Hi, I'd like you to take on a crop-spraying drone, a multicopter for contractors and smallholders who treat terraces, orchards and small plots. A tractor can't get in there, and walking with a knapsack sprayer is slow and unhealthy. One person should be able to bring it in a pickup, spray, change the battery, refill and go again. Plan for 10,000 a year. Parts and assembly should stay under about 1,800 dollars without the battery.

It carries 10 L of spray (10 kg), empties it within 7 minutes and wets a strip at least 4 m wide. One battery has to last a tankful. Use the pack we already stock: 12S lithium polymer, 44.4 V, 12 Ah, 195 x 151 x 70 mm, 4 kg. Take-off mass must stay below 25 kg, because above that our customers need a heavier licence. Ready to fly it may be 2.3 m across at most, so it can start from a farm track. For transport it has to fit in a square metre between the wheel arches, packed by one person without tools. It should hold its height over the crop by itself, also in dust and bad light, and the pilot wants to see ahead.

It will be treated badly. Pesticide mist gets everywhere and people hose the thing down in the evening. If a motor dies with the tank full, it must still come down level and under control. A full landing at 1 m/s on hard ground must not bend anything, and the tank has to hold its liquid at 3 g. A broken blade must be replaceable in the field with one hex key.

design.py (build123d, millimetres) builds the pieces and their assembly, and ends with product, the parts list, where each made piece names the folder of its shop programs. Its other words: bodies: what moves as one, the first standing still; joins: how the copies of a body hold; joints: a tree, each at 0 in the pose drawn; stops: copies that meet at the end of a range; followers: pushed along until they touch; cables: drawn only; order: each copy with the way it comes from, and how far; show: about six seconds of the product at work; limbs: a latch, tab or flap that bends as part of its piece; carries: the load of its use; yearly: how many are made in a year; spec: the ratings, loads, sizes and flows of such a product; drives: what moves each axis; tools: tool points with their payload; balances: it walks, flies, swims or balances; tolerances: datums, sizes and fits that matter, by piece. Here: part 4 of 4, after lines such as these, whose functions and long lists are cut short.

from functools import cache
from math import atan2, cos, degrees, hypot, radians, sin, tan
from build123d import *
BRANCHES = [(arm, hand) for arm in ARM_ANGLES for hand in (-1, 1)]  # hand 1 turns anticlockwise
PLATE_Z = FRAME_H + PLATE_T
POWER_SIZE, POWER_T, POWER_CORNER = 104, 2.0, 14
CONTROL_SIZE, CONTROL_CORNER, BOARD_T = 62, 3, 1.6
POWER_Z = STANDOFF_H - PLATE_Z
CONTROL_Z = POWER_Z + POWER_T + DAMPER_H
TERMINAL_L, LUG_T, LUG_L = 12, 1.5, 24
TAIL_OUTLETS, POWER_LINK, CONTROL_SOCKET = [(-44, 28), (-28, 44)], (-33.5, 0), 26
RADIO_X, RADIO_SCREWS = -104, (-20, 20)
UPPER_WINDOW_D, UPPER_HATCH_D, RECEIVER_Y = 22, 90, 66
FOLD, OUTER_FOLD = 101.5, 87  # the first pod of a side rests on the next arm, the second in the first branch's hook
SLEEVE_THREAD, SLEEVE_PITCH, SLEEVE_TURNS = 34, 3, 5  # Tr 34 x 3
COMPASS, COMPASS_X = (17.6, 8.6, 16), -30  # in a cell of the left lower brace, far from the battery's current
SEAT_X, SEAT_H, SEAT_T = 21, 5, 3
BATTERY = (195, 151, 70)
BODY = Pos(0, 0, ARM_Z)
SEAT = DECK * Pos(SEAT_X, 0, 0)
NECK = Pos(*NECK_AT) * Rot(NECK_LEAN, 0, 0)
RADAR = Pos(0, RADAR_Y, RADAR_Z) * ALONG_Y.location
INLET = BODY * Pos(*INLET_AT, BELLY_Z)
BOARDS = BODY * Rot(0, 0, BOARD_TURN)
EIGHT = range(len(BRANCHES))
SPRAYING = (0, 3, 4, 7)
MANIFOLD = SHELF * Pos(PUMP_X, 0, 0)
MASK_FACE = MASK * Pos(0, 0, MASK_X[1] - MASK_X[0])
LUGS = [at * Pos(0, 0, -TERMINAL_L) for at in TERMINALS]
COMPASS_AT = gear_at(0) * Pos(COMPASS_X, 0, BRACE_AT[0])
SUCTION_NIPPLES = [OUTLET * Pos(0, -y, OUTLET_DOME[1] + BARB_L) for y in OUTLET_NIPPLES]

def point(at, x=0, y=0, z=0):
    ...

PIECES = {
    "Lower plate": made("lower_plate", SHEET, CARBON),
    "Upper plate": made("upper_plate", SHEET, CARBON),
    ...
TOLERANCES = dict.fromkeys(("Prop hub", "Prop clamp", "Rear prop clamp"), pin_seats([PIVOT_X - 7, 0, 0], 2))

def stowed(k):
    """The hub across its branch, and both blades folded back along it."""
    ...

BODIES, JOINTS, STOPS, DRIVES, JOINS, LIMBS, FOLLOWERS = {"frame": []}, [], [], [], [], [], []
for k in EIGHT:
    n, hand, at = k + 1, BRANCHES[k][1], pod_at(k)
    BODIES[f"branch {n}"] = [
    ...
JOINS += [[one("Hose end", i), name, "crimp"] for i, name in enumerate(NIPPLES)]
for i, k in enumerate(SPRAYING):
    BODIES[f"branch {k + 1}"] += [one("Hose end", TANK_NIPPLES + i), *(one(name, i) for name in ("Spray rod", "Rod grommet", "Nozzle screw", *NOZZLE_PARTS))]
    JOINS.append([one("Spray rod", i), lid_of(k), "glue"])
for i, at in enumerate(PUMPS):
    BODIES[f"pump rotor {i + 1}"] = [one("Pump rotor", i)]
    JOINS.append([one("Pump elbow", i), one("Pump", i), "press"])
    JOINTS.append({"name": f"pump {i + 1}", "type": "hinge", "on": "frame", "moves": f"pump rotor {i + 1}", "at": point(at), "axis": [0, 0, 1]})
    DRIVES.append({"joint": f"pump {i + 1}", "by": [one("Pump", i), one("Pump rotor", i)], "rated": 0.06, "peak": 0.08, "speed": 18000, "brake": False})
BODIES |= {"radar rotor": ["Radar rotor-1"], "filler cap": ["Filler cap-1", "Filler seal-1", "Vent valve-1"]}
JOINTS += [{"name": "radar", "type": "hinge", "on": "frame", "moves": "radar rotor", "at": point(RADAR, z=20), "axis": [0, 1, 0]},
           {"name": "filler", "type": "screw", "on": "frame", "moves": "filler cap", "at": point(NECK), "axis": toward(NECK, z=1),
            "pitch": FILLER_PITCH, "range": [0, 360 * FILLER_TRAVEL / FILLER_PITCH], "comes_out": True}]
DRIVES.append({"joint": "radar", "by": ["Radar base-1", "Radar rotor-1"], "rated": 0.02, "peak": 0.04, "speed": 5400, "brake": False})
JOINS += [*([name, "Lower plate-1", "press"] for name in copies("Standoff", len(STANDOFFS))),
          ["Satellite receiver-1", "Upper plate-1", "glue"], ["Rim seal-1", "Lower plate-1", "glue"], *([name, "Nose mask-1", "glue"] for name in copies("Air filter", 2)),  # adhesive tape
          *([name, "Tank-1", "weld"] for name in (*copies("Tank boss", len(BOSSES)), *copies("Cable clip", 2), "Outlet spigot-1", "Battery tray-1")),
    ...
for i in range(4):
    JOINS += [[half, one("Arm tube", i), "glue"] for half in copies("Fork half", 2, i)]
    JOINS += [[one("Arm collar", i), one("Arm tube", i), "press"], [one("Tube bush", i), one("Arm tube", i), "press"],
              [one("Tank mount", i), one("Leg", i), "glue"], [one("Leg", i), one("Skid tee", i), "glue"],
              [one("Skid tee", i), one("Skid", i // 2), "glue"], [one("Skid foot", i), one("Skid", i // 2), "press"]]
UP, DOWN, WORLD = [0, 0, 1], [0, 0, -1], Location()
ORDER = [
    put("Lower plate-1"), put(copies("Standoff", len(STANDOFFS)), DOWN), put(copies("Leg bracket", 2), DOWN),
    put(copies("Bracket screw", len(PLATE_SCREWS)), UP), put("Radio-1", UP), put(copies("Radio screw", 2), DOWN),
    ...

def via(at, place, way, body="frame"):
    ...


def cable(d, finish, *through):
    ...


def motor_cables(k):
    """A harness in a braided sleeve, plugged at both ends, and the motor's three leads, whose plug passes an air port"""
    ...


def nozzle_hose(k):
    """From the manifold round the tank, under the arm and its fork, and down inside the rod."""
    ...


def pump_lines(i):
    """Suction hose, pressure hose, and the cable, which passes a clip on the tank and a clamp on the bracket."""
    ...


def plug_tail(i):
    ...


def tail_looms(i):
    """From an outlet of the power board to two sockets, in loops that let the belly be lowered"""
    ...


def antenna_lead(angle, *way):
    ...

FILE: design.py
def battery_leads(side):
    """The pack's lead, and the socket's, whose loop lets the belly hang aside while its lug is screwed on"""
    y, pack, lug = 3.6 * side, SEAT * Pos(BATTERY[0] / 2 + 8, 52, SEAT_H + 20), LUGS[side < 0]
    near, far = lug.position.Y, -50 + 4 * side
    return [cable(7, "black rubber", via(pack, (0, y, 0), (1, 0.2, -0.3)), via(WORLD, (212 - 1.2 * y, 115, 320), (0.3, 1, 0.1)), via(WORLD, (222 - y, 156, 353), (0, 0, 1)),
                  via(WORLD, (208 - y, 112, 388), (-0.3, -1, 0.25)), via(WORLD, (180 - y, 36 + y, 415), (-1, -1, 0.9)), via(INLET, (46, y, -6), (-1, 0, 0))),
            cable(7, "red rubber" if side < 0 else "black rubber", via(INLET, (0, y, 0), (-1, -0.3, 1.2)), via(BODY, (68, 4 + 1.4 * y, -38), (-1, -0.9, 0)),
                  via(BODY, (5, far, -38), (-1, -0.1, 0)), via(BODY, (-LUG_L - 2, far, -37), (-1, 0, 0)),
                  via(BODY, (-LUG_L - 2 - (near - far) / 2, (near + far) / 2, -33), (0, 1, 0.1)), via(lug, (-LUG_L, 0, -3.8), (1, 0, 0)))]


CONTROL_TOP = CONTROL_Z + BOARD_T

# Rails
#   44.4 V (50.4 full), 86 A in hover, 144 A peak: battery, two 8 AWG leads, anti-spark connector, screw terminals of the power board. Pulling the plug cuts all drives.
#   5 V, 2 A: converter on the power board, for flight controller, radio, camera and satellite receiver.
#   12 V and 3.3 V: made on each speed controller, for its gate drivers and its processor.
# Rotor motors 1 to 8, 18 A peak: a 25 A fuse on the power board, a harness of two 16 AWG cores and a signal pair through tube, fork and hinge, a speed
#   controller in the pod, three plugged phase leads. The controller limits current and temperature, and reports back on the throttle wire.
#   A resistor in the signal pair's return keeps the motor's current out of it. No brakes or encoders: the controllers read the back EMF.
# Pumps, 0.5 A each, radar, 0.3 A, and sensor block: drivers of their own on the CAN bus, fed through two 2 A fuses and the four tail connectors.
# Compass: on the radar's feed and bus.
# Radio, camera and satellite receiver: one lead each to the flight controller. Antennas: coaxial leads from the radio through two arms.
CABLES = [
    *(lead for side in (-1, 1) for lead in battery_leads(side)),
    *(lead for k in EIGHT for lead in motor_cables(k)),
    *(line for i in range(2) for line in (*pump_lines(i), *tail_looms(i))),
    *(nozzle_hose(k) for k in SPRAYING),
    cable(4, "black rubber", plug_tail(3), via(WORLD, (-88, 125, 385), (0, 0.6, -1)),
          via(WORLD, (-86, 160, 270), (0.1, 0.1, -1)), via(WORLD, (-38, 160, 185), (1, 0, -0.8)), via(RADAR, (3, 0, -25), UP), via(RADAR, (3, 0, 0), UP)),
    cable(3, "black rubber", via(RADAR, (-3, 0, 0), DOWN), via(RADAR, (-3, 0, -22), DOWN), via(COMPASS_AT, (12, -12, 70), (-0.3, 0.1, -1)),
          via(COMPASS_AT, (0, 0, COMPASS[2] / 2), DOWN)),
    cable(4, "black rubber", plug_tail(2), via(WORLD, (-120, -92, 395), (-1, 0, -0.9)),
          via(WORLD, (-172, -35, 362), (-0.3, 1, -0.2)), via(MANIFOLD, (0, 0, 14), DOWN), via(MANIFOLD, (0, 0, 0), DOWN)),
    cable(1.2, "grey rubber", via(BOARDS, (*POWER_LINK, POWER_Z + POWER_T), (0, 0, 1)), via(BOARDS, (-37, 0, CONTROL_TOP), (0, 0, 1)),
          via(BOARDS, (-31.5, 0, CONTROL_TOP + 5.5), (1, 0, 0)), via(BOARDS, (-CONTROL_SOCKET, 0, CONTROL_TOP), (0, 0, -1))),
    cable(2.5, "grey rubber", via(MASK_FACE, (0, 0, -20), (0, 0, -1)), via(BODY, (55, -6, 12), (-1, -0.2, 0)), via(BOARDS, (0, -CONTROL_SOCKET, CONTROL_TOP), (-0.9, 0.5, -0.6))),
    cable(2.5, "grey rubber", via(BODY, (RADIO_X + 14, 0, -14), (1, 0, 0.2)), via(BODY, (-48, 8, 13), (1, 0.3, 0.1)), via(BOARDS, (0, CONTROL_SOCKET, CONTROL_TOP), (0.9, -0.5, -0.6))),
    cable(2, "grey rubber", via(BODY, (10, RECEIVER_Y - 20, PLATE_Z + 1.5), (0, -1, 0)), via(BODY, (15, 27, PLATE_Z - 2), (0.4, -1, -0.6)),
          via(BOARDS, (CONTROL_SOCKET, 0, CONTROL_TOP), DOWN)),
    antenna_lead(-45, ((RADIO_X + 19, -20, -14), (1, 0, 0.2)), ((-45, -28, -2), (1, -0.5, 0)), ((0, -50, -2), (1, 0, 0)), ((36, -40, 3), (1, 0, -0.2))),
    antenna_lead(135, ((RADIO_X + 19, 20, -14), (1, 0, 0.2)), ((-56, 20, 2), (1, 0.3, 0.2)), ((-41, 36, 2), (0, 1, -0.4))),
]


def running(turns):
    """Rotors in alternating senses, with both pumps and the radar."""
    rotors = {f"rotor {k + 1}": 360 * turns * BRANCHES[k][1] + stowed(k)[f"rotor {k + 1}"] for k in EIGHT}
    return {**rotors, "pump 1": 360 * turns, "pump 2": 360 * turns, "radar": 120 * turns}


SHOW = [{"move": running(6), "seconds": 4, "steady": True},
        {"move": {**{name: angle for k in EIGHT for name, angle in stowed(k).items() if name.startswith("pivot")},
                  **{f"lock {k + 1}": 360 * SLEEVE_TURNS for k in EIGHT}}, "seconds": 1},
        {"move": {f"fold {k + 1}": FOLD for k in EIGHT[1::2]}, "seconds": 1},
        *({"move": {f"fold {k + 1}": angle for k in EIGHT[0::2]}, "seconds": 1} for angle in (OUTER_FOLD - 2, OUTER_FOLD))]
FLOWS = [{"of": "water", "bar": 0, "in": point(NECK, z=-10), "out": point(nipple, z=-4), "bore": 3} for nipple in SUCTION_NIPPLES]


product = {
    "name": "Eight-rotor crop-spraying drone, 10 L",
    "yearly": 10000,
    "pieces": PIECES,
    "bodies": BODIES,
    "joins": JOINS,
    "tolerances": TOLERANCES,
    "joints": JOINTS,
    "stops": STOPS,
    "limbs": LIMBS,
    "followers": FOLLOWERS,
    "drives": DRIVES,
    "tools": [{"on": "Tank-1", "at": [-10, 0, 280], "payload_kg": 10}],
    "carries": [{"on": ["Tank-1"], "newtons": 100}],
    "balances": True,
    "cables": CABLES,
    "order": ORDER,
    "show": SHOW,
    "spec": {"grams": 13700, "volts": 44.4, "flows": FLOWS,  # 9.7 kg and the battery, with the tank empty
             "loads": [{"on": "Motor base-1", "newtons": 50, "way": UP},  # a rotor's full thrust
                       {"on": "Tank-1", "newtons": 300, "way": DOWN}]},  # the liquid in a landing at 3 g
}
